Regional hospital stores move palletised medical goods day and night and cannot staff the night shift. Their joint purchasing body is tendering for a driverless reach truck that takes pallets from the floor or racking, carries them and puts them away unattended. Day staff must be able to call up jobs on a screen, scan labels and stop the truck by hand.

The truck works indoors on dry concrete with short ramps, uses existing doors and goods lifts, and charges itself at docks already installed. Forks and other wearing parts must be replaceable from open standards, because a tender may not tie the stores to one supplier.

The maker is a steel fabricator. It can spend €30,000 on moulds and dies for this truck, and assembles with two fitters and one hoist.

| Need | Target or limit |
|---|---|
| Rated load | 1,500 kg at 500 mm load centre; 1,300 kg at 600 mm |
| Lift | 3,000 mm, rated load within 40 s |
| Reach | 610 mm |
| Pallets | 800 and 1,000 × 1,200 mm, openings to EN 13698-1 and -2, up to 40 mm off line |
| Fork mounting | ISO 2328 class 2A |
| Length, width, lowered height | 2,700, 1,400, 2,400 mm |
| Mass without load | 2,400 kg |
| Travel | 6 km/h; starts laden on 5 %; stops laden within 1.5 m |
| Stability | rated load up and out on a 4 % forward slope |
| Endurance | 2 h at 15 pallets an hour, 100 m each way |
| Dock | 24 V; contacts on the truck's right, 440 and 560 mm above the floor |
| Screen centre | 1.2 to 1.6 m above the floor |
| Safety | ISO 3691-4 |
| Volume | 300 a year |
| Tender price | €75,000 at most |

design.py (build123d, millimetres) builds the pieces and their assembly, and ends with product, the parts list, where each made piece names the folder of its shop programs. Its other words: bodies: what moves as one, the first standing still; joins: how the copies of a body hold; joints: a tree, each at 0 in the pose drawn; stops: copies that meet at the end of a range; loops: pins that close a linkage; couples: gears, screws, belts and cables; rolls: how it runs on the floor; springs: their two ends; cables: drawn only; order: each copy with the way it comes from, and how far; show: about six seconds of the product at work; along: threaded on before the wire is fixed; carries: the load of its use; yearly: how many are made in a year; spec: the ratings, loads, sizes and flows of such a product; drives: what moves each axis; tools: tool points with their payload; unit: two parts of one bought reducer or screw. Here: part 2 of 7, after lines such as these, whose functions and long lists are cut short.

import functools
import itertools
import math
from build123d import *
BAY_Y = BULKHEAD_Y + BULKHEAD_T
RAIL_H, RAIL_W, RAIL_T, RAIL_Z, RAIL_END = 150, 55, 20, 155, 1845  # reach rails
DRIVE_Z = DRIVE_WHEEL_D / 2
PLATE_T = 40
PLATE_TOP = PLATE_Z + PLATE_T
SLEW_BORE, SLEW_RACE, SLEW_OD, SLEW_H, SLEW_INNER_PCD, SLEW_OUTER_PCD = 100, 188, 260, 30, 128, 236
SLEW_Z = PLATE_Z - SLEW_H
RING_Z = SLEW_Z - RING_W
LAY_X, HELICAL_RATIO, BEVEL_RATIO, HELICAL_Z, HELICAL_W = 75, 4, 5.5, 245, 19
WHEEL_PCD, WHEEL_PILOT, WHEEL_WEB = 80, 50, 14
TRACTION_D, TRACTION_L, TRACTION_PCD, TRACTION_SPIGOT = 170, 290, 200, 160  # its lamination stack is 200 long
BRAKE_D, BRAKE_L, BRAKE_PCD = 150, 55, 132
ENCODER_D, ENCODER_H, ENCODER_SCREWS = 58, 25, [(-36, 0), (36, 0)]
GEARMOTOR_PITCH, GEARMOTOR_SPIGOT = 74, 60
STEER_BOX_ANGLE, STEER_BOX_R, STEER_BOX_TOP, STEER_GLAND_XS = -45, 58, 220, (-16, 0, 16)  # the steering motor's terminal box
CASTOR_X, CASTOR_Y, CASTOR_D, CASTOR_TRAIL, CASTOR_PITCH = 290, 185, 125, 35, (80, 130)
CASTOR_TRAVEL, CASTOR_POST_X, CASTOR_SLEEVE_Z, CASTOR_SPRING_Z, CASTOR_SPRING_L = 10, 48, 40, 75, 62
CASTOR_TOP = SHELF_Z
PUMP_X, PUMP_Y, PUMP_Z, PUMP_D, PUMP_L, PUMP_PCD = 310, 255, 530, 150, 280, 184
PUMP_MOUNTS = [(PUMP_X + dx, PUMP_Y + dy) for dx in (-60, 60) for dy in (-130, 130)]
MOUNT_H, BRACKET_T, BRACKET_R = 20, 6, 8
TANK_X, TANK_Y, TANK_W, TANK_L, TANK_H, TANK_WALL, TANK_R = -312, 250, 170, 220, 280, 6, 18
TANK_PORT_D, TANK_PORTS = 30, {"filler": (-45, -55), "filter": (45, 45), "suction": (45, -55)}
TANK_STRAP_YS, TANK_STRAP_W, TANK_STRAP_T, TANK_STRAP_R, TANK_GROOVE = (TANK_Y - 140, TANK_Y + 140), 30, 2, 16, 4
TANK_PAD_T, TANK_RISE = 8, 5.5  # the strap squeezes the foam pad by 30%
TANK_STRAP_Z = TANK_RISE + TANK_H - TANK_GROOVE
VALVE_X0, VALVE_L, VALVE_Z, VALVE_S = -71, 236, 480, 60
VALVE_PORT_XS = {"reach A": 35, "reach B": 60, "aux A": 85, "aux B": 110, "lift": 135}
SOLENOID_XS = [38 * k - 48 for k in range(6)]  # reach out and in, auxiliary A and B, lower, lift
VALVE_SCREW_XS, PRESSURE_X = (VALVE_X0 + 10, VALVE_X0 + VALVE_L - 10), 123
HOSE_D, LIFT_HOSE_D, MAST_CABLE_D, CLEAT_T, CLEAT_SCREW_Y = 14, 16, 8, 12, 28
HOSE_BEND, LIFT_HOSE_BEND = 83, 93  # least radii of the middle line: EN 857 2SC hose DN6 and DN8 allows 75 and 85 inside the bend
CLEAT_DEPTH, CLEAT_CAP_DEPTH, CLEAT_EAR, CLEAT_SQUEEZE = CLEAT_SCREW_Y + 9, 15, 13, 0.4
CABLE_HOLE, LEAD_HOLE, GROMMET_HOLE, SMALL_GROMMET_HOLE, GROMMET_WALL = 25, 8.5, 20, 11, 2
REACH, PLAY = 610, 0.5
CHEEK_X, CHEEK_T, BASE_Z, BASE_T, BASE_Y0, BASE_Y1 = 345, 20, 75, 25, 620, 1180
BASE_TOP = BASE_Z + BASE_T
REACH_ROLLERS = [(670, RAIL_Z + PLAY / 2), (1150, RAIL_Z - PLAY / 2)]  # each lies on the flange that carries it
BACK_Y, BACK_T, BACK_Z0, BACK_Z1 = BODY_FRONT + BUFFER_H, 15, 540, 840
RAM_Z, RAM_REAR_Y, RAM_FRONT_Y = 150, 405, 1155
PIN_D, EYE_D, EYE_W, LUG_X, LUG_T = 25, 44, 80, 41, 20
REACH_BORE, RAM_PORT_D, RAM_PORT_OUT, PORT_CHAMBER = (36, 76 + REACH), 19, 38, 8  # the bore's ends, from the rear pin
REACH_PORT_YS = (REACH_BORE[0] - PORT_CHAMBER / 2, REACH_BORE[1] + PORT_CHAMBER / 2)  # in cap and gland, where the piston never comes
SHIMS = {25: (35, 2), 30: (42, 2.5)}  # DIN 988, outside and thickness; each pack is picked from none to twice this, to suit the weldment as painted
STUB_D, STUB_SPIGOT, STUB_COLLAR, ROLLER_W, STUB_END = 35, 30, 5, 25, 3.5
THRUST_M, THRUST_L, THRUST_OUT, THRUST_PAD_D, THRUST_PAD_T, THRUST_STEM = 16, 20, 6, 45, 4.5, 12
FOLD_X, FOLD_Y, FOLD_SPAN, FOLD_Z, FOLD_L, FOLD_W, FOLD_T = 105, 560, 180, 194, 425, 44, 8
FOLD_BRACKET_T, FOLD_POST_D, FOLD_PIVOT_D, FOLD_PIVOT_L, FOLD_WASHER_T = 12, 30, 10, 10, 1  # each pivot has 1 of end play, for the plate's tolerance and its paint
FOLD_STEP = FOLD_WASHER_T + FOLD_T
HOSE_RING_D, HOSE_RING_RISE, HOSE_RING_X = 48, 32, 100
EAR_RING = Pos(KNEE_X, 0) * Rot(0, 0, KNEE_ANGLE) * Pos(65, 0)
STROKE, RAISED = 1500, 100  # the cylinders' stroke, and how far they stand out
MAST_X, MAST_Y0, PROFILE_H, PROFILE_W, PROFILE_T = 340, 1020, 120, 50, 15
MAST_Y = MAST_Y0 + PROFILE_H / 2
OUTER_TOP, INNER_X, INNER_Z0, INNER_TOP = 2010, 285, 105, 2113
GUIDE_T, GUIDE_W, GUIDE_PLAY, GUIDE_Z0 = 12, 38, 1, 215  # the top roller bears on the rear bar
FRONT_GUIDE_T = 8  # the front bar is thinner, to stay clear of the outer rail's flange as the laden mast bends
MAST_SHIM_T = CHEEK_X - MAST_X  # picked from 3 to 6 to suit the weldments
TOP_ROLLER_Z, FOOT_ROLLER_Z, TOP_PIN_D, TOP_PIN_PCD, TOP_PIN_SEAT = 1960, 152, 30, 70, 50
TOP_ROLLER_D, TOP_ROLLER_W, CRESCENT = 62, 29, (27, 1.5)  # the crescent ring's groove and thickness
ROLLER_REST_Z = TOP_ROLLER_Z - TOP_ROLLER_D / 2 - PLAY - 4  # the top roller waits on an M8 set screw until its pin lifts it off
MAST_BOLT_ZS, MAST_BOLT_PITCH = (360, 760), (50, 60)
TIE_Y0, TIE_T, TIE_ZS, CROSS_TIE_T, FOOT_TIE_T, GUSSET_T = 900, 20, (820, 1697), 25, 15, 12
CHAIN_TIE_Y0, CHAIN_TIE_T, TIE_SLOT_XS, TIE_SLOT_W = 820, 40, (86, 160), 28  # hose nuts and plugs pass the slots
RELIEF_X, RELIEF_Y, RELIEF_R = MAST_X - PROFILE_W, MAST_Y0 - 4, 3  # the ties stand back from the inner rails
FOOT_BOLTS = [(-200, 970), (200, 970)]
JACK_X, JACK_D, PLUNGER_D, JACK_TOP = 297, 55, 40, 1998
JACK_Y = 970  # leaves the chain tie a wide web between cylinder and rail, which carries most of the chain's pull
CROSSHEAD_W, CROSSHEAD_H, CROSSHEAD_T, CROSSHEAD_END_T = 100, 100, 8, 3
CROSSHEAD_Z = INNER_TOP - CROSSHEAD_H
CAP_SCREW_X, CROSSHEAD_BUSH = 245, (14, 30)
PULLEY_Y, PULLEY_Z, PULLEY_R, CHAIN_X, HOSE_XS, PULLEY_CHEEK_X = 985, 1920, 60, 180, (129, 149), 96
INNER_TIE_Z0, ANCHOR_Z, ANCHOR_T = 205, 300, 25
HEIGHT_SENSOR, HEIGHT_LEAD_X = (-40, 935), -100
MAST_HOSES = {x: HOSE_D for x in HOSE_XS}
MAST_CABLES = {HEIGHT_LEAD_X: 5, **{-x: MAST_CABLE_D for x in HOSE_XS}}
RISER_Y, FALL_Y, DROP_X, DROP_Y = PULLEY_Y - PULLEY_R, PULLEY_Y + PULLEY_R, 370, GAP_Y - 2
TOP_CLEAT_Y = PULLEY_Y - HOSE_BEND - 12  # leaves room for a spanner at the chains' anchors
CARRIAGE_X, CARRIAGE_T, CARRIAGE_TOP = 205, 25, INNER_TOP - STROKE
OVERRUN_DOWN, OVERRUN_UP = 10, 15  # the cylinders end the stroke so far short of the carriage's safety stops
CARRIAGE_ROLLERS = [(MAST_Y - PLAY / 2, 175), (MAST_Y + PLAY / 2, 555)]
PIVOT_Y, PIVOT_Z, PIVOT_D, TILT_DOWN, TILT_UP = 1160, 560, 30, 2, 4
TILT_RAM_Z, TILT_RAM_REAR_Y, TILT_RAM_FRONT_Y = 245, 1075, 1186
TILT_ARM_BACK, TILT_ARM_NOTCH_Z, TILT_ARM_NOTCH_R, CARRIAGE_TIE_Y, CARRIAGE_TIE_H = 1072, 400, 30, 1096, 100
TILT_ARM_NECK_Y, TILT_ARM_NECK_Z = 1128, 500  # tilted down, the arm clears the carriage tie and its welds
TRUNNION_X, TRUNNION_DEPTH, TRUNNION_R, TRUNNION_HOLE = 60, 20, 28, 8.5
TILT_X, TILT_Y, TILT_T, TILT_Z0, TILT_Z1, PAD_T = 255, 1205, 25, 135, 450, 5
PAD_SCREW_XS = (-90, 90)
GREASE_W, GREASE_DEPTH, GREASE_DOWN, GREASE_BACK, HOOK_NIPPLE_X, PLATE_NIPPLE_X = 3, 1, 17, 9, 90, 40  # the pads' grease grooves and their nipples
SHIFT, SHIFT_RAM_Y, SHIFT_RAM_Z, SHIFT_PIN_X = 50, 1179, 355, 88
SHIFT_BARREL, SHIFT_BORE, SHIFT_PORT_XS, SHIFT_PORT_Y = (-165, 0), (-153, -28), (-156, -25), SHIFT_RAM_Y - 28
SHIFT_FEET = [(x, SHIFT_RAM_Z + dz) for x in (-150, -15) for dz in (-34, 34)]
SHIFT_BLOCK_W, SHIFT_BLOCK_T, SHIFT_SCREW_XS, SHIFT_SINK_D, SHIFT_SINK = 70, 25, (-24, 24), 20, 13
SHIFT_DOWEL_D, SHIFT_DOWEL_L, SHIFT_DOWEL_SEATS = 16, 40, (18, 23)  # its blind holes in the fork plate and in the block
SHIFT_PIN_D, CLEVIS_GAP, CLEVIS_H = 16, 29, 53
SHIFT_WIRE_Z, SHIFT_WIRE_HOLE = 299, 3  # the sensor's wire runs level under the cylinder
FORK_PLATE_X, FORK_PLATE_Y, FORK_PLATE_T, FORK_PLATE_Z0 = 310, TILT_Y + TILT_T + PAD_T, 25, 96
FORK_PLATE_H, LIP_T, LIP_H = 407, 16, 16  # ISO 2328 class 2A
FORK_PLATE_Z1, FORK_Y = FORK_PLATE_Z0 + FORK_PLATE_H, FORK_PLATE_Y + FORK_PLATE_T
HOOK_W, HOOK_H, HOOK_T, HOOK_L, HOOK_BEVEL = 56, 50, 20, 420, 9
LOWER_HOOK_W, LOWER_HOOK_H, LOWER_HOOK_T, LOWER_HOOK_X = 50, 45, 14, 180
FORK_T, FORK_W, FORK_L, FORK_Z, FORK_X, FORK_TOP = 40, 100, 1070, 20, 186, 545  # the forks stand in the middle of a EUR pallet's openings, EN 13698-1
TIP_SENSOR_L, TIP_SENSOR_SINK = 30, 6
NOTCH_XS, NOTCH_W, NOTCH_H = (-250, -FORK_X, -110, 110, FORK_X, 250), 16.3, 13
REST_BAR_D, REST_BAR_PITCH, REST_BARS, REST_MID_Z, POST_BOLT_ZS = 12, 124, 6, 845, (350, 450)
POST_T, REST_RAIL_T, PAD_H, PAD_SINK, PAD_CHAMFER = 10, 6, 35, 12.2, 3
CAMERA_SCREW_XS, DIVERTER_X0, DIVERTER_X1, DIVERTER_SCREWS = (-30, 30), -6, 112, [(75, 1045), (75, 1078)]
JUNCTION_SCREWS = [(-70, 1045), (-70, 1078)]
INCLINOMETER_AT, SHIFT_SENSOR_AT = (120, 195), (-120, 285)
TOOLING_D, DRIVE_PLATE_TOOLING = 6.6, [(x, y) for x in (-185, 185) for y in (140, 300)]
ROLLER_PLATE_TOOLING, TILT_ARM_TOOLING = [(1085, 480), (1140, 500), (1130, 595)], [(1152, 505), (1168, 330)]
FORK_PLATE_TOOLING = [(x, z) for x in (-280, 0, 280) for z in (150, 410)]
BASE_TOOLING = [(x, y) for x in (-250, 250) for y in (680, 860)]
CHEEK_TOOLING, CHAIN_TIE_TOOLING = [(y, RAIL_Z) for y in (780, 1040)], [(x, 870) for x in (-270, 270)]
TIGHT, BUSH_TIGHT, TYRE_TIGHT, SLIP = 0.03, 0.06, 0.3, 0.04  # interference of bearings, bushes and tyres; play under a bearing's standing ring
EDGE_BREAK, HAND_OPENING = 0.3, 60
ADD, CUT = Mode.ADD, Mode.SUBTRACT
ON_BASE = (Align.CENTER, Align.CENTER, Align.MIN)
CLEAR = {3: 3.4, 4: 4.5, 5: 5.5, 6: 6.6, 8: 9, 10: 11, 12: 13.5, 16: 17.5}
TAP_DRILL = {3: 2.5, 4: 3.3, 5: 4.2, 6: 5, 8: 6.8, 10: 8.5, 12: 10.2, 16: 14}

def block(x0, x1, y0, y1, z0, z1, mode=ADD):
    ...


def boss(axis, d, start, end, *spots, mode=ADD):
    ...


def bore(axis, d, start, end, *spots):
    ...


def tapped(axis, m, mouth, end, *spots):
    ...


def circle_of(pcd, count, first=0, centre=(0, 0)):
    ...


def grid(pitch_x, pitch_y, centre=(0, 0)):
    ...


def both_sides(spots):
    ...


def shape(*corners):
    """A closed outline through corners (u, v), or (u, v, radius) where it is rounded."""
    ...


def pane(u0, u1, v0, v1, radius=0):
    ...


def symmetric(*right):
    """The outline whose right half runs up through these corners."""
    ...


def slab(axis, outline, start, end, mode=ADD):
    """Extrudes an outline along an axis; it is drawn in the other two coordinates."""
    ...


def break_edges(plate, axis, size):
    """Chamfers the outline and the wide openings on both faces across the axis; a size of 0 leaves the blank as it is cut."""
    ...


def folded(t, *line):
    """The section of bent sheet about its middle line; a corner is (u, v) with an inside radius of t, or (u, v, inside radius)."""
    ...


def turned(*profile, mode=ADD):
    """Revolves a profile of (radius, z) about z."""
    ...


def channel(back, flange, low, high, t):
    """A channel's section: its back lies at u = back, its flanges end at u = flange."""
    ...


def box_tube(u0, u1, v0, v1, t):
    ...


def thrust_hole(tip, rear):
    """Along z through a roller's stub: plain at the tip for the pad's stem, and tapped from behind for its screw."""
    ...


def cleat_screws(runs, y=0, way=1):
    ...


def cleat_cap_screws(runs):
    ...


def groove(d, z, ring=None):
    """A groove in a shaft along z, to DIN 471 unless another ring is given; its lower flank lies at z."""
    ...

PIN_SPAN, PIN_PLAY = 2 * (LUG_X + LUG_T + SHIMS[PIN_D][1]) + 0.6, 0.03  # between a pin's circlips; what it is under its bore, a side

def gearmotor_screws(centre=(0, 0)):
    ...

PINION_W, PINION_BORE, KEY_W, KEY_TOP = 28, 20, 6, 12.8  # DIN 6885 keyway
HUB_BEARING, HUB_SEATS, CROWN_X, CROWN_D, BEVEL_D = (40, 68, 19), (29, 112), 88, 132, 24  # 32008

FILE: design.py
def make_gearbox_housing():
    case_z = HELICAL_Z - 7
    with BuildPart() as housing:
        boss("z", 190, case_z, RING_Z)
        boss("z", 140, case_z, RING_Z, (LAY_X, 0))
        boss("z", SLEW_BORE - 0.06, RING_Z, SLEW_Z + 10)
        slab("x", shape((-78, DRIVE_Z), (78, DRIVE_Z), (55, case_z), (-55, case_z)), 45, 115)
        boss("x", 156, 45, 115, (0, DRIVE_Z))
        boss("x", 92, 18, 138, (0, DRIVE_Z))
        bore("z", 124, HELICAL_Z - 2, HELICAL_Z + HELICAL_W + 2, (LAY_X, 0))
        bore("z", 36, HELICAL_Z - 0.2, SLEW_Z + 10)
        bore("z", BEVEL_D + 0.1, DRIVE_Z, HELICAL_Z, (LAY_X, 0))
        bore("x", 140, 53, 108, (0, DRIVE_Z))
        bore("x", 60, 18, 133, (0, DRIVE_Z))
        bore("x", HUB_BEARING[1], 18, HUB_SEATS[0] + HUB_BEARING[2], (0, DRIVE_Z))
        bore("x", HUB_BEARING[1], HUB_SEATS[1], HUB_SEATS[1] + HUB_BEARING[2], (0, DRIVE_Z))
        bore("z", 10, RING_Z - 14, RING_Z, *circle_of(SLEW_INNER_PCD, 8, 22.5))
    return housing.part


def make_gearbox_output():
    with BuildPart() as shaft:
        boss("x", WHEEL_PILOT - 0.05, -12, 0, (0, DRIVE_Z))
        boss("x", 104, 0, 16, (0, DRIVE_Z))
        boss("x", HUB_BEARING[0], 16, HUB_SEATS[1] + HUB_BEARING[2], (0, DRIVE_Z))
        boss("x", CROWN_D, CROWN_X - 0.8, CROWN_X + 16, (0, DRIVE_Z))
        bore("x", 12, 0, 16, *circle_of(WHEEL_PCD, 5, 0, (0, DRIVE_Z)))
    return shaft.part


def make_gearbox_lay_shaft():
    with BuildPart() as shaft:
        boss("z", BEVEL_D, DRIVE_Z + 42, HELICAL_Z)
        boss("z", 2 * LAY_X * HELICAL_RATIO / (HELICAL_RATIO + 1) - 0.4, HELICAL_Z, HELICAL_Z + HELICAL_W)
    return shaft.part


def make_gearbox_pinion():
    with BuildPart() as pinion:
        boss("z", 2 * LAY_X / (HELICAL_RATIO + 1), HELICAL_Z, SLEW_Z + 10)
        bore("z", 20, RING_Z, SLEW_Z + 10)
        block(0, KEY_TOP, -KEY_W / 2, KEY_W / 2, RING_Z, SLEW_Z + 10, CUT)
    return pinion.part


def motor_lugs(d, pcd, first):
    boss("z", d + 4, 0, 35)
    with PolarLocations(0, 4, first):
        with Locations((pcd / 2 - 10, 0, 0)):
            Box(20, 24, 12, align=ON_BASE)
    boss("z", 24, 0, 12, *circle_of(pcd, 4, first))
    bore("z", CLEAR[10], 0, 12, *circle_of(pcd, 4, first))


def make_traction_flange():
    with BuildPart() as flange:
        motor_lugs(TRACTION_D - 8, TRACTION_PCD, 0)
        boss("z", TRACTION_SPIGOT - 0.06, -8, 0)
        bore("z", 130, 15, 35)
        bore("z", 25.1, -8, 15)
    return flange.part


def make_motor_stator(d, length):
    with BuildPart() as stator:
        boss("z", d - 6, 35, length - 55)
        bore("z", 0.58 * d, 35, length - 55)
        boss("z", 7, 35, length - 55, *circle_of(d - 2, 4, 45))  # tie rods
    return stator.part


def make_motor_end_shield(d, length, braked):
    with BuildPart() as shield:
        boss("z", d + 6, length - 55, length)
        fillet(shield.edges().group_by(Axis.Z)[-1], 6)
        bore("z", d - 24, length - 55, length - 14)
        with Locations((0, 0, length - 30)), PolarLocations(d / 2, 16, 11.25):
            Box(14, 10, 30, mode=CUT)  # cooling ribs
        block(-38, 38, d / 2 - 8, d / 2 + 22, length - 50, length - 12)  # terminal box
        if braked:
            bore("z", 25.1, length - 14, length)
            bore("z", 6, length - 13, length, *circle_of(BRAKE_PCD, 3, 90))
    return shield.part


def make_traction_rotor():
    low, shoulder = RING_Z - PLATE_TOP, SLEW_Z + 10 - PLATE_TOP
    with BuildPart() as rotor:
        boss("z", 19.98, low, shoulder)
        boss("z", 25, shoulder, TRACTION_L)
        boss("z", 0.58 * TRACTION_D - 1, 40, TRACTION_L - 60)
        boss("z", 19.98, TRACTION_L, TRACTION_L + 28)
        boss("z", 10, TRACTION_L + 28, TRACTION_L + BRAKE_L + 10)  # carries the encoder's magnet
        for z in (low, TRACTION_L):
            block(0, KEY_TOP - 0.3, 0.01 - KEY_W / 2, KEY_W / 2 - 0.01, z + 2, z + 26)
    return rotor.part


def make_brake_body():
    with BuildPart() as body:
        boss("z", BRAKE_D, 9.2, BRAKE_L)
        boss("z", 10, 0, 9.2, *circle_of(BRAKE_PCD, 3, 90))
        bore("z", 40, 9.2, BRAKE_L)
        bore("z", 6.4, 0, BRAKE_L, *circle_of(BRAKE_PCD, 3, 90))
        bore("z", 5, BRAKE_L - 10, BRAKE_L, *ENCODER_SCREWS)
    return body.part


def make_speed_encoder():
    with BuildPart() as encoder:
        slab("z", pane(-44, 44, -12, 12, 6), 0, 5)
        turned((0, 0), (ENCODER_D / 2, 0), (ENCODER_D / 2, ENCODER_H, 3), (0, ENCODER_H))
        bore("z", 12, 0, 11)
        bore("z", CLEAR[5], 0, 5, *ENCODER_SCREWS)
    return encoder.part


def make_brake_disc():
    with BuildPart() as disc:
        boss("z", 115, 0.1, 9.1)
        boss("z", 34, 0.1, 22)
        bore("z", 20, 0, 22)
        block(0, KEY_TOP, -KEY_W / 2, KEY_W / 2, 0, 22, CUT)
    return disc.part


def make_gearmotor_case():
    with BuildPart() as case:
        with BuildSketch():
            RectangleRounded(94, 94, 12, rotation=45)
        extrude(amount=10)
        boss("z", GEARMOTOR_SPIGOT - 0.05, -PLATE_T, 0)
        turned((0, 10), (40, 10), (40, 110), (43, 110), (43, 260, 5), (32, 260), (32, 295, 5), (0, 295))  # planetary stage, motor, encoders
        for z in (125, 140, 230, 245):
            turned((41, z), (44, z), (44, z + 6), (41, z + 6), mode=CUT)
        slab("z", Rot(0, 0, STEER_BOX_ANGLE) * pane(-27, 27, -STEER_BOX_R - 12, -30, 5), STEER_BOX_TOP - 65, STEER_BOX_TOP)  # terminal box
        bore("z", 25.1, -PLATE_T, 20)
        bore("z", CLEAR[8], 0, 10, *gearmotor_screws())
    return case.part


PINION_Z = RING_Z - 1.5


def make_gearmotor_shaft():
    low = PINION_Z - PLATE_TOP
    with BuildPart() as shaft:
        boss("z", PINION_BORE - 0.02, low + 0.5, low + PINION_W)
        boss("z", 25, low + PINION_W, 19.8)
        block(0, KEY_TOP - 0.3, 0.01 - KEY_W / 2, KEY_W / 2 - 0.01, low + 3, low + PINION_W - 3)
        bore("z", 8, low, low + 20)
    return shaft.part


def make_castor_plate():
    with BuildPart() as plate:
        slab("z", pane(-55, 55, -80, 80, 10), CASTOR_TOP - 8, CASTOR_TOP)
        boss("z", 80, CASTOR_TOP - 16, CASTOR_TOP - 8)
        boss("z", 30, CASTOR_TOP - 25, CASTOR_TOP - 16)
        bore("z", CLEAR[10], CASTOR_TOP - 8, CASTOR_TOP, *grid(*CASTOR_PITCH))
    return plate.part


CASTOR_POSTS = both_sides([(CASTOR_POST_X, -CASTOR_TRAIL)])


def make_castor_fork():
    """The axle slides on its two posts, between their heads and their shoulders."""
    top, under, low = CASTOR_TOP - 16.1, CASTOR_SPRING_Z + CASTOR_SPRING_L, CASTOR_SLEEVE_Z - CASTOR_TRAVEL
    with BuildPart() as fork:
        boss("z", 84, under, top)
        slab("z", pane(-CASTOR_POST_X - 19, CASTOR_POST_X + 19, -CASTOR_TRAIL - 19, -CASTOR_TRAIL + 30, 15), under, CASTOR_TOP - 20)
        boss("z", 22, CASTOR_SPRING_Z + CASTOR_TRAVEL, under, *CASTOR_POSTS)
        boss("z", 16, low, under, *CASTOR_POSTS)
        boss("z", 24, low - 6, low, *CASTOR_POSTS)
        bore("z", 30.1, top - 9, top)
    return fork.part


def make_castor_axle():
    with BuildPart() as axle:
        boss("x", 20, -CASTOR_POST_X, CASTOR_POST_X, (-CASTOR_TRAIL, CASTOR_D / 2))
        for side in (1, -1):
            boss("x", 24, side * 27, side * CASTOR_POST_X, (-CASTOR_TRAIL, CASTOR_D / 2))
        boss("z", 34, CASTOR_SLEEVE_Z, CASTOR_SPRING_Z, *CASTOR_POSTS)
        bore("z", 16.1, CASTOR_SLEEVE_Z, CASTOR_SPRING_Z, *CASTOR_POSTS)
    return axle.part


def make_castor_wheel():
    with BuildPart() as wheel:
        turned((10.05, -26.8), (20, -26.8), (20, -25), (CASTOR_D / 2, -25, 5), (CASTOR_D / 2, 25, 5), (20, 25), (20, 26.8), (10.05, 26.8))
    return wheel.part


# ================================================================ Hydraulics
def make_pump_bracket():
    t, foot, top = BRACKET_T, PLATE_TOP + MOUNT_H + BRACKET_T / 2, PUMP_Z - BRACKET_T / 2
    with BuildPart() as bracket:
        slab("x", folded(t, (-150, foot), (-97, foot, BRACKET_R), (-97, top, BRACKET_R), (97, top, BRACKET_R), (97, foot, BRACKET_R), (150, foot)), -85, 85)
        bore("z", 130, PUMP_Z - t, PUMP_Z)
        bore("z", CLEAR[10], PUMP_Z - t, PUMP_Z, *circle_of(PUMP_PCD, 4, 45))
        bore("z", CLEAR[8], foot - t, foot + t, *[(x - PUMP_X, y - PUMP_Y) for x, y in PUMP_MOUNTS])
        slab("y", shape((-40, top - 32, 8), (40, top - 32, 8), (20, foot + 32, 8), (-20, foot + 32, 8)), -110, 110, CUT)
    return bracket.part


PUMP_BODY_L, PUMP_SCREWS = 100, [(-28, -32), (28, 32)]


def make_pump_motor():
    with BuildPart() as motor:
        motor_lugs(PUMP_D - 8, PUMP_PCD, 45)
        boss("z", PUMP_D - 6, 35, PUMP_L - 55)
        add(make_motor_end_shield(PUMP_D, PUMP_L, False))
        bore("z", 32, 0, 8)
        bore("z", 8, 0, 24, *PUMP_SCREWS)
    return motor.part


def make_gear_pump():
    with BuildPart() as pump:
        slab("z", pane(-40, 40, -44, 44, 12), -PUMP_BODY_L, 0)
        boss("z", 31.95, 0, 7)  # spigot, round the drive tang
        boss("x", 24, -52, -40, (-22, -55), (22, -55))  # suction and pressure ports
        bore("z", CLEAR[8], -PUMP_BODY_L, 0, *PUMP_SCREWS)
    return pump.part


def tank_body(inset):
    """The strap lies in a shallow groove round the middle."""
    floor = TANK_STRAP_W / 2 + 0.5 + inset * math.tan(math.radians(45 / 2))
    rim = floor + TANK_GROOVE
    section = lambda x, depth, r: Plane.YZ.offset(x) * pane(depth - TANK_L / 2, TANK_L / 2 - depth, depth, TANK_H - depth, r - inset)
    with BuildPart() as body:
        block(inset - TANK_W / 2, TANK_W / 2 - inset, inset - TANK_L / 2, TANK_L / 2 - inset, inset, TANK_H - inset)
        fillet(body.edges(), TANK_R - inset)
        block(-rim, rim, -TANK_L, TANK_L, 0, TANK_H, CUT)
        loft([section(-rim, inset, TANK_R), *[section(x, inset + TANK_GROOVE, TANK_STRAP_R) for x in (-floor, floor)], section(rim, inset, TANK_R)], ruled=True)
    return body.part


def make_oil_tank():
    with BuildPart() as tank:
        add(tank_body(0))
        add(tank_body(TANK_WALL), mode=CUT)
        bore("z", TANK_PORT_D, TANK_H - TANK_WALL, TANK_H, *TANK_PORTS.values())
    return tank.part


def make_tank_pad():
    with BuildPart() as pad:
        slab("z", pane(-65, 65, -90, 90), 0, TANK_PAD_T)
    return pad.part


def make_tank_strap():
    t = TANK_STRAP_T
    side, top = (TANK_L + t) / 2 - TANK_GROOVE, TANK_STRAP_Z + t / 2
    with BuildPart() as strap:
        slab("x", folded(t, (-155, t / 2), (-side, t / 2), (-side, top, TANK_STRAP_R), (side, top, TANK_STRAP_R), (side, t / 2), (155, t / 2)), -TANK_STRAP_W / 2, TANK_STRAP_W / 2)
        bore("z", CLEAR[8], 0, t, *[(0, y - TANK_Y) for y in TANK_STRAP_YS])
    return strap.part


def make_tank_fitting(d, height, dip):
    """Filler cap, return filter or suction pipe; its neck squeezes the tank's rubber bush by 15%, and its bead catches behind it."""
    neck, through = TANK_PORT_D / 2 - 0.85 * GROMMET_WALL, TANK_WALL + 2 * GROMMET_WALL
    with BuildPart() as fitting:
        turned((0, -dip), (10, -dip), (10, -through - 6), (neck + 0.4, -through - 1), (neck, -through), (neck, 0), (d / 2, 0), (d / 2, height, 4), (0, height))
    return fitting.part


def make_cleat(runs):
    """Cables are pressed in through the necks, and held clear of the steel's edges."""
    with BuildPart() as cleat:
        slab("z", pane(min(runs) - 13, max(runs) + 13, -11, CLEAT_DEPTH, 4), 0, CLEAT_T)
        for x, d in runs.items():
            bore("z", d, 0, CLEAT_T, (x, 0))
            block(x - 0.375 * d, x + 0.375 * d, -12, 0, 0, CLEAT_T, CUT)
        bore("z", CLEAR[6], 0, CLEAT_T, *cleat_screws(runs))
    return cleat.part


def cleat_half(runs, depth):
    """One half of a hose cleat, which is split through the hoses' middles."""
    left, right = min(runs) - CLEAT_EAR - 7, max(runs) + CLEAT_EAR + 7
    slab("z", shape((left, 0), (right, 0), (right, depth, 2), (left, depth, 2)), 0, CLEAT_T)
    for x, d in runs.items():
        bore("z", d - CLEAT_SQUEEZE, 0, CLEAT_T, (x, 0))


def make_hose_cleat(runs):
    """The hoses are laid in its open seats; two screws through it then draw the cap down on them."""
    with BuildPart() as cleat:
        cleat_half(runs, CLEAT_DEPTH)
        bore("z", CLEAR[6], 0, CLEAT_T, *cleat_screws(runs))
        bore("y", CLEAR[5], 0, CLEAT_DEPTH, *cleat_cap_screws(runs))
    return cleat.part


def make_cleat_cap(runs):
    with BuildPart() as cap:
        cleat_half(runs, -CLEAT_CAP_DEPTH)
        bore("y", 5, -CLEAT_CAP_DEPTH, 0, *cleat_cap_screws(runs))
    return cap.part


def make_valve_block():
    """Relief, lift, lowering, reach and auxiliary sections; ports G 1/4 below and in the right end."""
    with BuildPart() as valve:
        block(VALVE_X0, VALVE_X0 + VALVE_L, -VALVE_S, 0, 0, VALVE_S)
        bore("y", CLEAR[8], -VALVE_S, 0, *[(x, VALVE_S / 2) for x in VALVE_SCREW_XS])
        bore("y", 14, -VALVE_S, -VALVE_S / 2, *[(x, VALVE_S / 2) for x in VALVE_SCREW_XS])
        bore("z", 20, VALVE_S - 18, VALVE_S, *[(x, -VALVE_S / 2) for x in SOLENOID_XS])
        boss("z", 19, -12, 0, *[(x, -VALVE_S / 2) for x in VALVE_PORT_XS.values()])
        bore("y", 12, -VALVE_S, 14 - VALVE_S, (PRESSURE_X, VALVE_S / 2))
    return valve.part


def make_valve_solenoid():
    with BuildPart() as valve:
        with BuildSketch():
            RegularPolygon(12, 6, major_radius=False)
        extrude(amount=10)
        turned((0, 10), (18, 10), (18, 60, 3), (7, 60), (7, 70), (0, 70))
        boss("z", 20, -16, 0)
    return valve.part


def ram_eye(y):
    boss("x", EYE_D, -EYE_W / 2, EYE_W / 2, (y, 0))
    bore("x", PIN_D, -EYE_W / 2, EYE_W / 2, (y, 0))


def make_reach_barrel():
    """Along y from its rear pin. Each G 1/4 port opens into a chamber beyond the piston's stroke: the rear one on top, the front one on the right."""
    (rear, front), end = REACH_BORE, RAM_FRONT_Y - RAM_REAR_Y - 30
    with BuildPart() as barrel:
        boss("y", 60, EYE_D / 2, end)
        block(-15, 15, 15, EYE_D / 2, -14, 14)
        ram_eye(0)
        for axis, spot in (("z", (0, REACH_PORT_YS[0])), ("x", (REACH_PORT_YS[1], 0))):
            boss(axis, RAM_PORT_D, 0, RAM_PORT_OUT, spot)
            bore(axis, 6, 0, RAM_PORT_OUT, spot)
        bore("y", 50.1, rear, front)
        bore("y", 40, rear - PORT_CHAMBER, front + PORT_CHAMBER)
        bore("y", 30.1, front, end)
    return barrel.part


def make_ram_rod(piston, rod, start, width, eye):
    with BuildPart() as part:
        boss("y", piston, start, start + width)
        boss("y", rod, start + width, eye - 15)
        ram_eye(eye)
    return part.part


TILT_BARREL, TILT_ROOM, TILT_PISTON_W, TILT_ROD_RANGE = (-49, 73), (-34, 28), 27, (-12, 23)  # along y from the trunnions
TILT_PORT_XS, TILT_PORT_Y, TILT_VALVE_H = (85, 55), 55, 22


def make_tilt_barrel():
    """Swings on two pins in the sockets of its collar; both ports lie on the counterbalance valve at its side."""
    collar = TRUNNION_X - 1
    with BuildPart() as barrel:
        boss("y", 75, *TILT_BARREL)
        boss("x", EYE_D, -collar, collar)
        block(25, TILT_PORT_XS[0] + 15, TRUNNION_R + 5, TILT_PORT_Y + 13, -TILT_VALVE_H, TILT_VALVE_H)
        bore("y", 63.1, *TILT_ROOM)
        bore("y", 30.1, TILT_ROOM[1], TILT_BARREL[1])
        for side in (1, -1):
            bore("x", PIN_D, side * (TRUNNION_X - TRUNNION_DEPTH - 1), side * collar)
    return barrel.part


JACK_Z = BASE_TOP + FOOT_TIE_T


def make_lift_barrel():
    with BuildPart() as barrel:
        turned((0, BASE_TOP + 0.5), (12.4, BASE_TOP + 0.5), (12.4, JACK_Z), (JACK_D / 2, JACK_Z), (JACK_D / 2, JACK_TOP, 2), (0, JACK_TOP))
        bore("z", 45.1, JACK_TOP - 70 - STROKE - 40, JACK_TOP - 70)
        bore("z", PLUNGER_D + 0.1, JACK_TOP - 70, JACK_TOP)
        bore("z", 30, JACK_Z + 40, JACK_TOP - 70)
        bore("z", 10, BASE_TOP, BASE_TOP + 25)
    return barrel.part


def make_lift_plunger():
    low = JACK_TOP - 70 - STROKE - 40
    with BuildPart() as plunger:
        turned((0, low), (22.5, low), (22.5, low + 40), (PLUNGER_D / 2, low + 40), (PLUNGER_D / 2, CROSSHEAD_Z), (0, CROSSHEAD_Z))
        bore("z", 12, CROSSHEAD_Z - 26, CROSSHEAD_Z)
    return plunger.part


def make_shift_barrel():
    """Its ports lie in cap and gland, beyond the piston's stroke."""
    axis, ports = (SHIFT_RAM_Y, SHIFT_RAM_Z), [(x, SHIFT_RAM_Z) for x in SHIFT_PORT_XS]
    with BuildPart() as barrel:
        boss("x", 50, *SHIFT_BARREL, axis)
        for x in {x for x, _ in SHIFT_FEET}:
            block(x - 12, x + 12, TILT_Y - 12, TILT_Y, SHIFT_RAM_Z - 46, SHIFT_RAM_Z + 46)
        boss("y", 15, SHIFT_PORT_Y, SHIFT_RAM_Y, *ports)
        bore("y", 4, SHIFT_PORT_Y, SHIFT_RAM_Y, *ports)
        bore("x", 40.1, *SHIFT_BORE, axis)
        bore("x", 30, SHIFT_PORT_XS[0] - 3, SHIFT_PORT_XS[1] + 3, axis)
        bore("x", 20.1, SHIFT_BORE[1], SHIFT_BARREL[1], axis)
        bore("y", CLEAR[10], TILT_Y - 12, TILT_Y, *SHIFT_FEET)
    return barrel.part


def make_shift_rod():
    axis, x, y, z = (SHIFT_RAM_Y, SHIFT_RAM_Z), SHIFT_PIN_X, SHIFT_RAM_Y, SHIFT_RAM_Z
    with BuildPart() as rod:
        boss("x", 40, SHIFT_BORE[0] + SHIFT, SHIFT_BORE[1] - SHIFT, axis)
        boss("x", 20, SHIFT_BORE[1] - SHIFT, x - 36, axis)
        slab("z", shape((x - 36, y - 16), (x + 16, y - 16, 15), (x + 16, y + 16, 15), (x - 36, y + 16)), z - CLEVIS_H / 2, z + CLEVIS_H / 2)  # clevis
        block(x - 24, x + 16, y - 16, y + 16, z - CLEVIS_GAP / 2, z + CLEVIS_GAP / 2, CUT)
        bore("z", SHIFT_PIN_D, z - CLEVIS_H / 2, z + CLEVIS_H / 2, (x, y))
    return rod.part


# ================================================================ Reach carriage
def make_roller_stub():
    r, end = (STUB_D - SLIP) / 2, STUB_COLLAR + ROLLER_W
    tip = end + STUB_END
    with BuildPart() as stub:
        turned((0, -12), (STUB_SPIGOT / 2 - 1, -12), (STUB_SPIGOT / 2, -11), (STUB_SPIGOT / 2, 0), (22.5, 0), (22.5, STUB_COLLAR), (r, STUB_COLLAR), (r, tip - 0.5), (r - 0.5, tip), (0, tip))
        groove(STUB_D, end)
        thrust_hole(tip, -12)
    return stub.part


def make_thrust_pad():
    """Its face lies at z = 0; the chamfer rides up on the grease."""
    r, stem, end = THRUST_PAD_D / 2, TAP_DRILL[THRUST_M] / 2 - 0.05, -THRUST_OUT - THRUST_STEM
    with BuildPart() as pad:
        turned((0, end), (stem - 1, end), (stem, end + 1), (stem, -THRUST_PAD_T), (r, -THRUST_PAD_T), (r, -0.5), (r - 0.5, 0), (0, 0))
    return pad.part


STUB_HOLE = STUB_SPIGOT + 0.5
MAST_BOLTS = [spot for z in MAST_BOLT_ZS for spot in grid(*MAST_BOLT_PITCH, (MAST_Y, z))]


def make_reach_cheek(edge=EDGE_BREAK):
    low, top = RAIL_Z + 60, BACK_Z1 + 20
    with BuildPart() as cheek:
        slab("x", shape((BASE_Y0, BASE_Z), (BASE_Y1 + 15, BASE_Z, 10), (BASE_Y1 + 15, low, 30), (MAST_Y0 + PROFILE_H, low + 70, 60), (MAST_Y0 + PROFILE_H, top, 20), (BACK_Y, top, 20),
                        (BACK_Y, low, 40), (BASE_Y0, low, 20)), 0, CHEEK_T)
        bore("x", STUB_HOLE, 0, CHEEK_T, *REACH_ROLLERS)
        bore("x", CLEAR[12], 0, CHEEK_T, *MAST_BOLTS)
        bore("x", TOOLING_D, 0, CHEEK_T, *CHEEK_TOOLING)
        break_edges(cheek, Axis.X, edge)
    return cheek.part


def make_reach_base(edge=EDGE_BREAK):
    with BuildPart() as base:
        slab("z", pane(-CHEEK_X, CHEEK_X, BASE_Y0, BASE_Y1), 0, BASE_T)
        bore("z", 12, 0, BASE_T, *FOOT_BOLTS)
        bore("z", 36, 0, BASE_T, (-JACK_X, JACK_Y), (JACK_X, JACK_Y))  # room for the lift barrels' screws
        bore("z", TOOLING_D, 0, BASE_T, *BASE_TOOLING)
        break_edges(base, Axis.Z, edge)
    return base.part


def make_reach_back_plate():
    with BuildPart() as plate:
        slab("y", pane(-CHEEK_X, CHEEK_X, BACK_Z0, BACK_Z1), 0, BACK_T)
        slab("y", pane(-220, 220, BACK_Z0 + 80, BACK_Z1 - 80, 40), 0, BACK_T, CUT)
    return plate.part


def make_reach_lug():
    with BuildPart() as lug:
        slab("x", shape((-70, BASE_TOP - RAM_Z), (25, BASE_TOP - RAM_Z), (25, 25, 18), (-25, 25, 18)), 0, LUG_T)
        bore("x", PIN_D, 0, LUG_T)
        bore("y", 8, 0, 25, (LUG_T / 2, 0))  # set screw
    return lug.part


def make_mast_shim():
    with BuildPart() as shim:
        slab("x", pane(-48, 48, -52, 52, 8), 0, MAST_SHIM_T)
        bore("x", 15, 0, MAST_SHIM_T, *grid(*MAST_BOLT_PITCH))
    return shim.part

def make_hose_arm_bracket():
    with BuildPart() as bracket:
        slab("z", symmetric((25, BAY_Y - FOLD_Y), (20, 20, 15)), -FOLD_BRACKET_T, 0)
        bore("z", 8, -FOLD_BRACKET_T, 0)
    return bracket.part


def make_hose_arm_post():
    with BuildPart() as post:
        boss("z", FOLD_POST_D, BASE_TOP - FOLD_Z - FOLD_STEP, 0)
        tapped("z", 8, 0, -16)
    return post.part


def hose_arm(elbow_hole, side):
    """Along x from its pivot to the elbow; an ear on one side carries the outer ring."""
    w, x, y = FOLD_W / 2, EAR_RING.position.X, EAR_RING.position.Y
    corners = [(-w, -w, 20), (FOLD_L + w, -w, 20), (FOLD_L + w, w, 20), (x + 50, w, 25), (x + 18, y + 16, 15), (x - 18, y + 16, 15), (x - 50, w, 25), (-w, w, 20)]
    with BuildPart() as arm:
        slab("z", shape(*[(u, side * v, r) for u, v, r in corners]), 0, FOLD_T)
        bore("z", FOLD_PIVOT_D, 0, FOLD_T)
        bore("z", elbow_hole, 0, FOLD_T, (FOLD_L, 0))
        bore("z", 8, 0, FOLD_T, (HOSE_RING_X, 0), (x, side * y))
    return arm.part


def make_rear_hose_arm():
    return hose_arm(8, 1)


def make_front_hose_arm():
    return hose_arm(FOLD_PIVOT_D, -1)


def make_hose_ring():
    """Hoses and cables slide through it along x."""
    with BuildPart() as ring:
        boss("x", HOSE_RING_D + 6, -10, 10, (0, HOSE_RING_RISE))
        boss("z", 14, 0, HOSE_RING_RISE - HOSE_RING_D / 2 - 1)
        boss("z", 8, -FOLD_T, 0)
        bore("x", HOSE_RING_D, -10, 10, (0, HOSE_RING_RISE))
    return ring.part


# ================================================================ Outer mast
def mast_profile():
    return channel(0, -PROFILE_W, -PROFILE_H / 2, PROFILE_H / 2, PROFILE_T)


def make_outer_rail():
    with BuildPart() as rail:
        slab("z", mast_profile(), BASE_TOP, OUTER_TOP)
        bore("x", 12, -PROFILE_T, 0, *[(y - MAST_Y, z) for y, z in MAST_BOLTS])
        bore("x", TOP_PIN_SEAT, -PROFILE_T, 0, (0, TOP_ROLLER_Z))
        bore("x", 8, -PROFILE_T, 0, *circle_of(TOP_PIN_PCD, 4, 45, (0, TOP_ROLLER_Z)), (0, ROLLER_REST_Z))
    return rail.part


TOP_FLANGE_T, TOP_TIP = 8, MAST_X - INNER_X - PLAY - THRUST_OUT
TOP_SHOULDER = TOP_TIP - STUB_END - TOP_ROLLER_W


def make_top_roller_pin():
    """Slides through the rail into its roller and over the pad's stem, which is held in line from the rail's open top; a crescent ring is then pushed on from there."""
    seat, r, rim = TOP_PIN_SEAT / 2 - 0.05, (TOP_PIN_D - SLIP) / 2, TOP_PIN_PCD / 2 + 7.5
    with BuildPart() as pin:
        turned((0, -TOP_FLANGE_T), (rim - 1, -TOP_FLANGE_T), (rim, 1 - TOP_FLANGE_T), (rim, 0), (seat, 0), (seat, PROFILE_T - 1), (seat - 1, PROFILE_T), (20, PROFILE_T), (20, TOP_SHOULDER),
               (r + 0.8, TOP_SHOULDER), (r, TOP_SHOULDER + 0.8), (r, TOP_TIP - 0.8), (r - 0.8, TOP_TIP), (0, TOP_TIP))
        groove(TOP_PIN_D, TOP_SHOULDER + TOP_ROLLER_W, CRESCENT)
        bore("z", CLEAR[8], -TOP_FLANGE_T, 0, *circle_of(TOP_PIN_PCD, 4, 45))
        thrust_hole(TOP_TIP, -TOP_FLANGE_T)
    return pin.part


def make_foot_tie():
    with BuildPart() as tie:
        slab("z", symmetric((MAST_X, JACK_Y - 45, 20), (MAST_X, MAST_Y0), (RELIEF_X, MAST_Y0), (RELIEF_X, RELIEF_Y)), 0, FOOT_TIE_T)
        bore("z", 25, 0, FOOT_TIE_T, (-JACK_X, JACK_Y), (JACK_X, JACK_Y))
        bore("z", CLEAR[12], 0, FOOT_TIE_T, *FOOT_BOLTS)
    return tie.part


def make_cross_tie(rear=TIE_Y0, riser=RISER_Y, way=1, t=CROSS_TIE_T):
    """Hoses and cables pass it at y = riser; way: the side of them on which the hose cleat is screwed down."""
    gap_x, gap_y = 255, MAST_Y0 - TIE_T - 10
    with BuildPart() as tie:
        slab("z", symmetric((MAST_X, rear, 40), (MAST_X, MAST_Y0), (RELIEF_X, MAST_Y0), (RELIEF_X, RELIEF_Y, RELIEF_R), (gap_x, RELIEF_Y), (gap_x, gap_y, 10)), 0, t)
        bore("z", JACK_D + 1.5, 0, t, (-JACK_X, JACK_Y), (JACK_X, JACK_Y))
        for side in (1, -1):
            slab("z", pane(*[side * x for x in TIE_SLOT_XS], riser - TIE_SLOT_W / 2, riser + TIE_SLOT_W / 2, 10), 0, t, CUT)
        tapped("z", 6, t, t - 12, *cleat_screws(MAST_HOSES, riser, way), *cleat_screws(MAST_CABLES, riser))
    return tie.part


def make_chain_tie(edge=EDGE_BREAK):
    """The upper tie, in which both chains are anchored; its thickness spares the narrow webs beside the lift cylinders."""
    t = CHAIN_TIE_T
    with BuildPart() as tie:
        add(make_cross_tie(CHAIN_TIE_Y0, TOP_CLEAT_Y, -1, t))
        bore("z", CLEAR[16], 0, t, (-CHAIN_X, RISER_Y), (CHAIN_X, RISER_Y))
        tapped("z", 5, t, t - 12, *wire_sensor_screws(HEIGHT_SENSOR))
        bore("z", TOOLING_D, 0, t, *CHAIN_TIE_TOOLING)
        break_edges(tie, Axis.Z, edge)
    return tie.part


def make_tie_gusset():
    """Takes the chains' pull past the lift cylinder into the rail."""
    with BuildPart() as gusset:
        slab("x", shape((CHAIN_TIE_Y0 + 40, 0), (CHAIN_TIE_Y0 + 40, -12, 5), (MAST_Y0 - 12, -110, 5), (MAST_Y0, -110), (MAST_Y0, 0)), 0, GUSSET_T)
    return gusset.part


# ================================================================ Inner mast
def make_inner_rail():
    with BuildPart() as rail:
        slab("z", mast_profile(), INNER_Z0, INNER_TOP)
        bore("x", STUB_HOLE, -PROFILE_T, 0, (0, FOOT_ROLLER_Z))
    return rail.part


def make_guide_bar(t=GUIDE_T):
    with BuildPart() as bar:
        block(-GUIDE_W / 2, GUIDE_W / 2, -t / 2, t / 2, GUIDE_Z0, OUTER_TOP)
    return bar.part


def make_front_guide_bar():
    return make_guide_bar(FRONT_GUIDE_T)


def make_crosshead():
    with BuildPart() as tube:
        slab("x", box_tube(-CROSSHEAD_W / 2, CROSSHEAD_W / 2, 0, CROSSHEAD_H, CROSSHEAD_T), CROSSHEAD_END_T - MAST_X, MAST_X - CROSSHEAD_END_T)
        bore("z", CROSSHEAD_BUSH[1], 0, CROSSHEAD_H, *both_sides([(JACK_X, 0), (CAP_SCREW_X, 0)]))
    return tube.part


def make_crosshead_bush():
    return make_ring(*CROSSHEAD_BUSH, CROSSHEAD_H)


def make_crosshead_end():
    with BuildPart() as plate:
        slab("x", pane(2 - CROSSHEAD_W / 2, CROSSHEAD_W / 2 - 2, 2, CROSSHEAD_H - 2, 14), 0, CROSSHEAD_END_T)
    return plate.part


CAP_T = 15


def make_mast_cap():
    """Keeps the carriage from leaving the rails."""
    inside, front = CARRIAGE_X - 3, MAST_Y0 + 35
    with BuildPart() as cap:
        slab("z", shape((inside, JACK_Y - 25, 8), (JACK_X + 22, JACK_Y - 25, 8), (JACK_X + 22, JACK_Y + 25, 8), (INNER_X - 5, front, 8), (inside, front, 8)), 0, CAP_T)
        bore("z", CLEAR[12], 0, CAP_T, (JACK_X, JACK_Y), (CAP_SCREW_X, JACK_Y))
    return cap.part


def make_inner_tie():
    with BuildPart() as tie:
        slab("y", symmetric((250, INNER_TIE_Z0), (250, ANCHOR_Z)), 0, TIE_T)
    return tie.part


def make_carriage_stop():
    """The carriage rests on it while the chains are off."""
    top = ANCHOR_Z - OVERRUN_DOWN
    with BuildPart() as stop:
        slab("x", shape((MAST_Y0, top - 70), (MAST_Y0 + 40, top - 25), (MAST_Y0 + 40, top), (MAST_Y0, top)), -TIE_T / 2, TIE_T / 2)
    return stop.part


def make_pulley_cheek():
    flat = CROSSHEAD_W / 2 - 2 * CROSSHEAD_T  # it spans the crosshead's underside from corner to corner
    with BuildPart() as cheek:
        slab("x", shape((JACK_Y - flat, CROSSHEAD_Z), (PULLEY_Y - 29, PULLEY_Z - 28, 20), (PULLEY_Y + 27, PULLEY_Z - 28, 20), (JACK_Y + flat, CROSSHEAD_Z)), 0, LUG_T)
        bore("x", PIN_D, 0, LUG_T, (PULLEY_Y, PULLEY_Z))
        bore("z", 8, PULLEY_Z - 28, PULLEY_Z, (LUG_T / 2, PULLEY_Y))  # set screw
    return cheek.part


PULLEY_BEARING, CHAIN_D, ANCHOR_STUD = (25, 62, 25.4), 16, 135  # bearing 3305
CHAIN_PITCH, CHAIN_LINKS, ANCHOR_PIN_Z = 15.875, 115, 28  # leaf chain LL1044 to ISO 4347, with an inner link at each end


def make_chain_pulley():
    seat, w, tread = (PULLEY_BEARING[1] - TIGHT) / 2, PULLEY_BEARING[2] / 2, PULLEY_R - CHAIN_D / 2 - 0.25
    with BuildPart() as pulley:
        turned((seat + 0.5, -15), (PULLEY_R, -15), (PULLEY_R, -10), (tread, -10), (tread, 10), (PULLEY_R, 10), (PULLEY_R, 15), (seat - 3, 15), (seat - 3, w), (seat, w), (seat, -14.5))
    return pulley.part


SPACER_W = 3
HOSE_PULLEY_X0, HOSE_PULLEY_X1 = PULLEY_CHEEK_X + LUG_T + 0.3, CHAIN_X - PULLEY_BEARING[2] / 2 - SPACER_W - SHIMS[PIN_D][1] - 0.3


def make_hose_pulley():
    """The crosshead lies so close over it that no hose can leave its groove."""
    tread, w = HOSE_BEND - HOSE_D / 2 - 0.25, HOSE_D / 2 + 1
    with BuildPart() as pulley:
        boss("z", 2 * HOSE_BEND, HOSE_PULLEY_X0, HOSE_PULLEY_X1)
        for x in HOSE_XS:
            turned((tread, x - w), (HOSE_BEND + 1, x - w), (HOSE_BEND + 1, x + w), (tread, x + w), mode=CUT)
        bore("z", PIN_D + 0.1, HOSE_PULLEY_X0, HOSE_PULLEY_X1)
    return pulley.part


def make_chain_anchor():
    with BuildPart() as anchor:
        boss("z", 16, -ANCHOR_STUD, 0)
        slab("x", shape((-10, 0), (10, 0), (10, 37, 9), (-10, 37, 9)), -14, 14)
        block(-9, 9, -10, 10, 12, 38, CUT)
        boss("x", 5, -14, 14, (0, ANCHOR_PIN_Z))
    return anchor.part


# ================================================================ Fork carriage, tilt frame and side shift
def make_roller_plate():
    rear, front, step = MAST_Y0 + 15, MAST_Y0 + PROFILE_H, CARRIAGE_TOP - OVERRUN_UP
    with BuildPart() as plate:
        slab("x", shape((rear, 125, 15), (front, 125, 15), (front, 440, 60), (PIVOT_Y + 40, PIVOT_Z - 35, 30), (PIVOT_Y + 40, CARRIAGE_TOP, 30),
                        (rear + 45, CARRIAGE_TOP, 10), (rear + 30, step, 10), (rear, step, 5)), 0, CARRIAGE_T)
        bore("x", STUB_HOLE, 0, CARRIAGE_T, *CARRIAGE_ROLLERS)
        bore("x", PIVOT_D, 0, CARRIAGE_T, (PIVOT_Y, PIVOT_Z))
        bore("y", 8, PIVOT_Y, PIVOT_Y + 40, (CARRIAGE_T / 2, PIVOT_Z))  # set screw
        bore("x", TOOLING_D, 0, CARRIAGE_T, *ROLLER_PLATE_TOOLING)
    return plate.part


def make_carriage_tie():
    with BuildPart() as tie:
        slab("y", pane(-CARRIAGE_X, CARRIAGE_X, PIVOT_Z - CARRIAGE_TIE_H / 2, PIVOT_Z + CARRIAGE_TIE_H / 2), 0, TIE_T)
    return tie.part


def make_anchor_plate():
    rear = MAST_Y0 + 5
    with BuildPart() as plate:
        slab("z", pane(-CARRIAGE_X, CARRIAGE_X, rear, rear + 90), 0, ANCHOR_T)
        bore("z", CLEAR[16], 0, ANCHOR_T, *both_sides([(CHAIN_X, FALL_Y)]))
        bore("z", 6, 0, ANCHOR_T, *DIVERTER_SCREWS)
        tapped("z", 5, ANCHOR_T, ANCHOR_T - 12, *JUNCTION_SCREWS)
    return plate.part


def make_tilt_ram_lug():
    r, top = TRUNNION_R, ANCHOR_Z - TILT_RAM_Z
    with BuildPart() as lug:
        slab("x", shape((-48, top), (-r, -r, 15), (r, -r, 15), (r, r, 20), (38, top)), 0, LUG_T)
        bore("x", PIN_D, 0, LUG_T)
        bore("z", 8, -r, 0, (LUG_T / 2, 0))  # its screw reaches into the pin's cross hole
    return lug.part


def make_trunnion_pin():
    """Along z from the lug's inner face."""
    r, end = PIN_D / 2 - PIN_PLAY, LUG_T + 12
    with BuildPart() as pin:
        turned((0, -TRUNNION_DEPTH), (r - 1, -TRUNNION_DEPTH), (r, 1 - TRUNNION_DEPTH), (r, end - 1), (r - 1, end), (0, end))
        bore("y", TRUNNION_HOLE, -PIN_D, PIN_D, (0, LUG_T / 2))
    return pin.part


def make_tilt_rod_lug():
    foot = TILT_Y - TILT_RAM_FRONT_Y
    with BuildPart() as lug:
        slab("x", shape((foot, -42), (foot, 42), (-25, 25, 16), (-25, -25, 16)), 0, LUG_T)
        bore("x", PIN_D, 0, LUG_T)
        bore("y", 8, -25, 0, (LUG_T / 2, 0))  # set screw
    return lug.part


PIVOT_SHIM_T = SHIMS[PIVOT_D][1]  # one between arm and roller plate, and one behind each circlip
ARM_X = CARRIAGE_X - PIVOT_SHIM_T - PLAY - CARRIAGE_T
BUSH = (PIVOT_D, 34, 25)
PIVOT_SPAN = 2 * CARRIAGE_T + 3 * PIVOT_SHIM_T + 2 * PLAY


def make_tilt_arm():
    """Deepest behind the notch for the upper hook, where it is bent most; the notch's cut edge is dressed smooth."""
    notch, head, foot = FORK_PLATE_Y - HOOK_W - 8, 38, TILT_RAM_Z + 22
    with BuildPart() as arm:
        slab("x", shape((TILT_Y, foot), (TILT_Y, TILT_ARM_NOTCH_Z), (notch, TILT_ARM_NOTCH_Z, TILT_ARM_NOTCH_R), (notch, TILT_Z1 + 33, 60), (PIVOT_Y + head, PIVOT_Z - 30, 30),
                        (PIVOT_Y + head, PIVOT_Z + head, 30), (TILT_ARM_NECK_Y, PIVOT_Z + head, 30), (TILT_ARM_NECK_Y, TILT_ARM_NECK_Z, 40), (TILT_ARM_BACK, 450, 50), (TILT_ARM_BACK, 368, 50),
                        (TILT_Y - 62, 322, 40), (TILT_Y - 50, foot, 15)), 0, CARRIAGE_T)
        bore("x", BUSH[1], 0, CARRIAGE_T, (PIVOT_Y, PIVOT_Z))
        bore("x", TOOLING_D, 0, CARRIAGE_T, *TILT_ARM_TOOLING)
    return arm.part


def make_tilt_plate():
    along, across = SHIFT + SHIFT_BLOCK_W / 2 + 3, SHIFT_BLOCK_T / 2 + 3.5
    with BuildPart() as plate:
        slab("y", pane(-TILT_X, TILT_X, TILT_Z0, TILT_Z1, 5), 0, TILT_T)
        slab("y", pane(-LUG_X, LUG_X, TILT_RAM_Z - 25, TILT_RAM_Z + 25, 5), 0, TILT_T, CUT)
        slab("y", pane(SHIFT_PIN_X - along, SHIFT_PIN_X + along, SHIFT_RAM_Z - across, SHIFT_RAM_Z + across, 5), 0, TILT_T, CUT)
        bore("y", 10, 0, TILT_T, *SHIFT_FEET)
        tapped("y", 5, 0, 12, *wire_sensor_screws(SHIFT_SENSOR_AT), *wire_sensor_screws(INCLINOMETER_AT))
        tapped("z", 5, TILT_Z1, TILT_Z1 - 14, *[(x, TILT_T / 2) for x in PAD_SCREW_XS])
        tapped("z", 5, TILT_Z0, TILT_Z0 + 14, *[(x, TILT_T / 2) for x in PAD_SCREW_XS])
    return plate.part


def pad_section():
    """A channel with a grease groove along each of its three faces; its chamfers clear the hooks' corners and welds."""
    half, w = TILT_T / 2 + PAD_T, GREASE_W / 2
    leg = [(half - PAD_CHAMFER, 0), (half, -PAD_CHAMFER), (half, w - GREASE_DOWN), (half - GREASE_DEPTH, w - GREASE_DOWN), (half - GREASE_DEPTH, -w - GREASE_DOWN), (half, -w - GREASE_DOWN),
           (half, -PAD_H), (half - PAD_T, -PAD_H), (half - PAD_T, -PAD_T)]
    back = [(-w - GREASE_BACK, 0), (-w - GREASE_BACK, -GREASE_DEPTH), (w - GREASE_BACK, -GREASE_DEPTH), (w - GREASE_BACK, 0)]
    return leg + [(-y, z) for y, z in reversed(leg)] + back


def make_slide_pad():
    with BuildPart() as pad:
        slab("x", shape(*pad_section()), 8 - TILT_X, TILT_X - 8)
        with Locations(*[(x, 0, 0) for x in PAD_SCREW_XS]):
            CounterSinkHole(CLEAR[5] / 2, PAD_SINK / 2, PAD_T, 90)
    return pad.part


PLATE_NIPPLES = both_sides([(PLATE_NIPPLE_X, TILT_Z0 - PAD_T + GREASE_DOWN)])
HOOK_TOP_NIPPLES = both_sides([(HOOK_NIPPLE_X, HOOK_W - PAD_T - TILT_T / 2 - GREASE_BACK)])
HOOK_REAR_NIPPLES = both_sides([(HOOK_NIPPLE_X, HOOK_T + GREASE_DOWN)])
SHIFT_SCREWS = [(SHIFT_PIN_X + x, SHIFT_RAM_Z) for x in SHIFT_SCREW_XS]


def make_fork_plate(edge=EDGE_BREAK):
    """ISO 2328 class 2A."""
    z0, z1, t = FORK_PLATE_Z0, FORK_PLATE_Z1, FORK_PLATE_T
    with BuildPart() as plate:
        slab("y", pane(-FORK_PLATE_X, FORK_PLATE_X, z0, z1), 0, t)
        for side in (1, -1):
            slab("y", pane(side * 150 - 110, side * 150 + 110, z0 + 95, z0 + 215, 25), 0, t, CUT)
        for x in NOTCH_XS:
            block(x - NOTCH_W / 2, x + NOTCH_W / 2, 0, t, z1 - NOTCH_H, z1, CUT)
        block(-FORK_PLATE_X, FORK_PLATE_X, 0, t - LIP_T, z1 - LIP_H, z1, CUT)
        block(-FORK_PLATE_X, FORK_PLATE_X, 0, t - LIP_T, z0, z0 + LIP_H, CUT)
        bore("y", SHIFT_DOWEL_D, 0, SHIFT_DOWEL_SEATS[0], (SHIFT_PIN_X, SHIFT_RAM_Z))
        bore("y", CLEAR[12], 0, t, *SHIFT_SCREWS)
        bore("y", SHIFT_SINK_D, t - SHIFT_SINK, t, *SHIFT_SCREWS)
        bore("y", TOOLING_D, 0, t, *FORK_PLATE_TOOLING)
        bore("y", 6, 0, t, *PLATE_NIPPLES)
        for side in (1, -1):
            tapped("x", 10, side * FORK_PLATE_X, side * (FORK_PLATE_X - 20), *[(t / 2, z) for z in POST_BOLT_ZS])
        break_edges(plate, Axis.Y, edge)
    return plate.part


def make_shift_block():
    """Reaches from the fork plate through the tilt plate's slot into the cylinder's clevis. A dowel keys it to the plate, and two screws hold its foot down."""
    pin, w, t = SHIFT_RAM_Y - FORK_PLATE_Y, SHIFT_BLOCK_W / 2, SHIFT_BLOCK_T / 2
    with BuildPart() as part:
        slab("z", symmetric((18, pin - 18, 17), (18, -41, 12), (w, -28, 10), (w, 0)), -t, t)
        bore("z", SHIFT_PIN_D, -t, t, (0, pin))
        bore("y", SHIFT_DOWEL_D, -SHIFT_DOWEL_SEATS[1], 0)
        tapped("y", 12, 0, -22, *[(x, 0) for x in SHIFT_SCREW_XS])
    return part.part


def make_shift_pin():
    """Goes up through the clevis; the sensor's wire is hooked in its tail."""
    r, end, wire = SHIFT_PIN_D / 2 - PIN_PLAY, CLEVIS_H / 2, SHIFT_WIRE_Z - SHIFT_RAM_Z
    with BuildPart() as pin:
        turned((0, wire - 5), (4, wire - 5), (5, wire - 4), (5, -end - 5), (11, -end - 5), (11, -end), (r, -end), (r, end + 4), (r - 1, end + 5), (0, end + 5))
        groove(SHIFT_PIN_D, end + PLAY)
        bore("x", SHIFT_WIRE_HOLE, -5, 5, (0, wire))
    return pin.part


def shift_hook(w, h, t, length):
    slab("x", shape((0, 0), (w, 0), (w, t), (t, t), (t, h), (0, h)), -length / 2, length / 2)


def make_upper_hook():
    """Its foot is bevelled from both sides for a full-penetration weld, which the rated load bends with 50 MPa."""
    with BuildPart() as hook:
        shift_hook(HOOK_W, HOOK_H, HOOK_T, HOOK_L)
        chamfer(hook.edges().filter_by(Axis.X).group_by(Axis.Y)[-1], HOOK_BEVEL)
        bore("z", 6, 0, HOOK_T, *HOOK_TOP_NIPPLES)
        bore("y", 6, 0, HOOK_T, *HOOK_REAR_NIPPLES)
    return hook.part


def make_lower_hook():
    with BuildPart() as hook:
        shift_hook(LOWER_HOOK_W, LOWER_HOOK_H, LOWER_HOOK_T, 100)
    return hook.part


FORK_FACE = FORK_Y + FORK_T
FORK_TIP, TIP_Z = FORK_FACE + FORK_L, FORK_Z + FORK_T - 8
TIP_SENSOR_SEAT = FORK_TIP - TIP_SENSOR_SINK - TIP_SENSOR_L
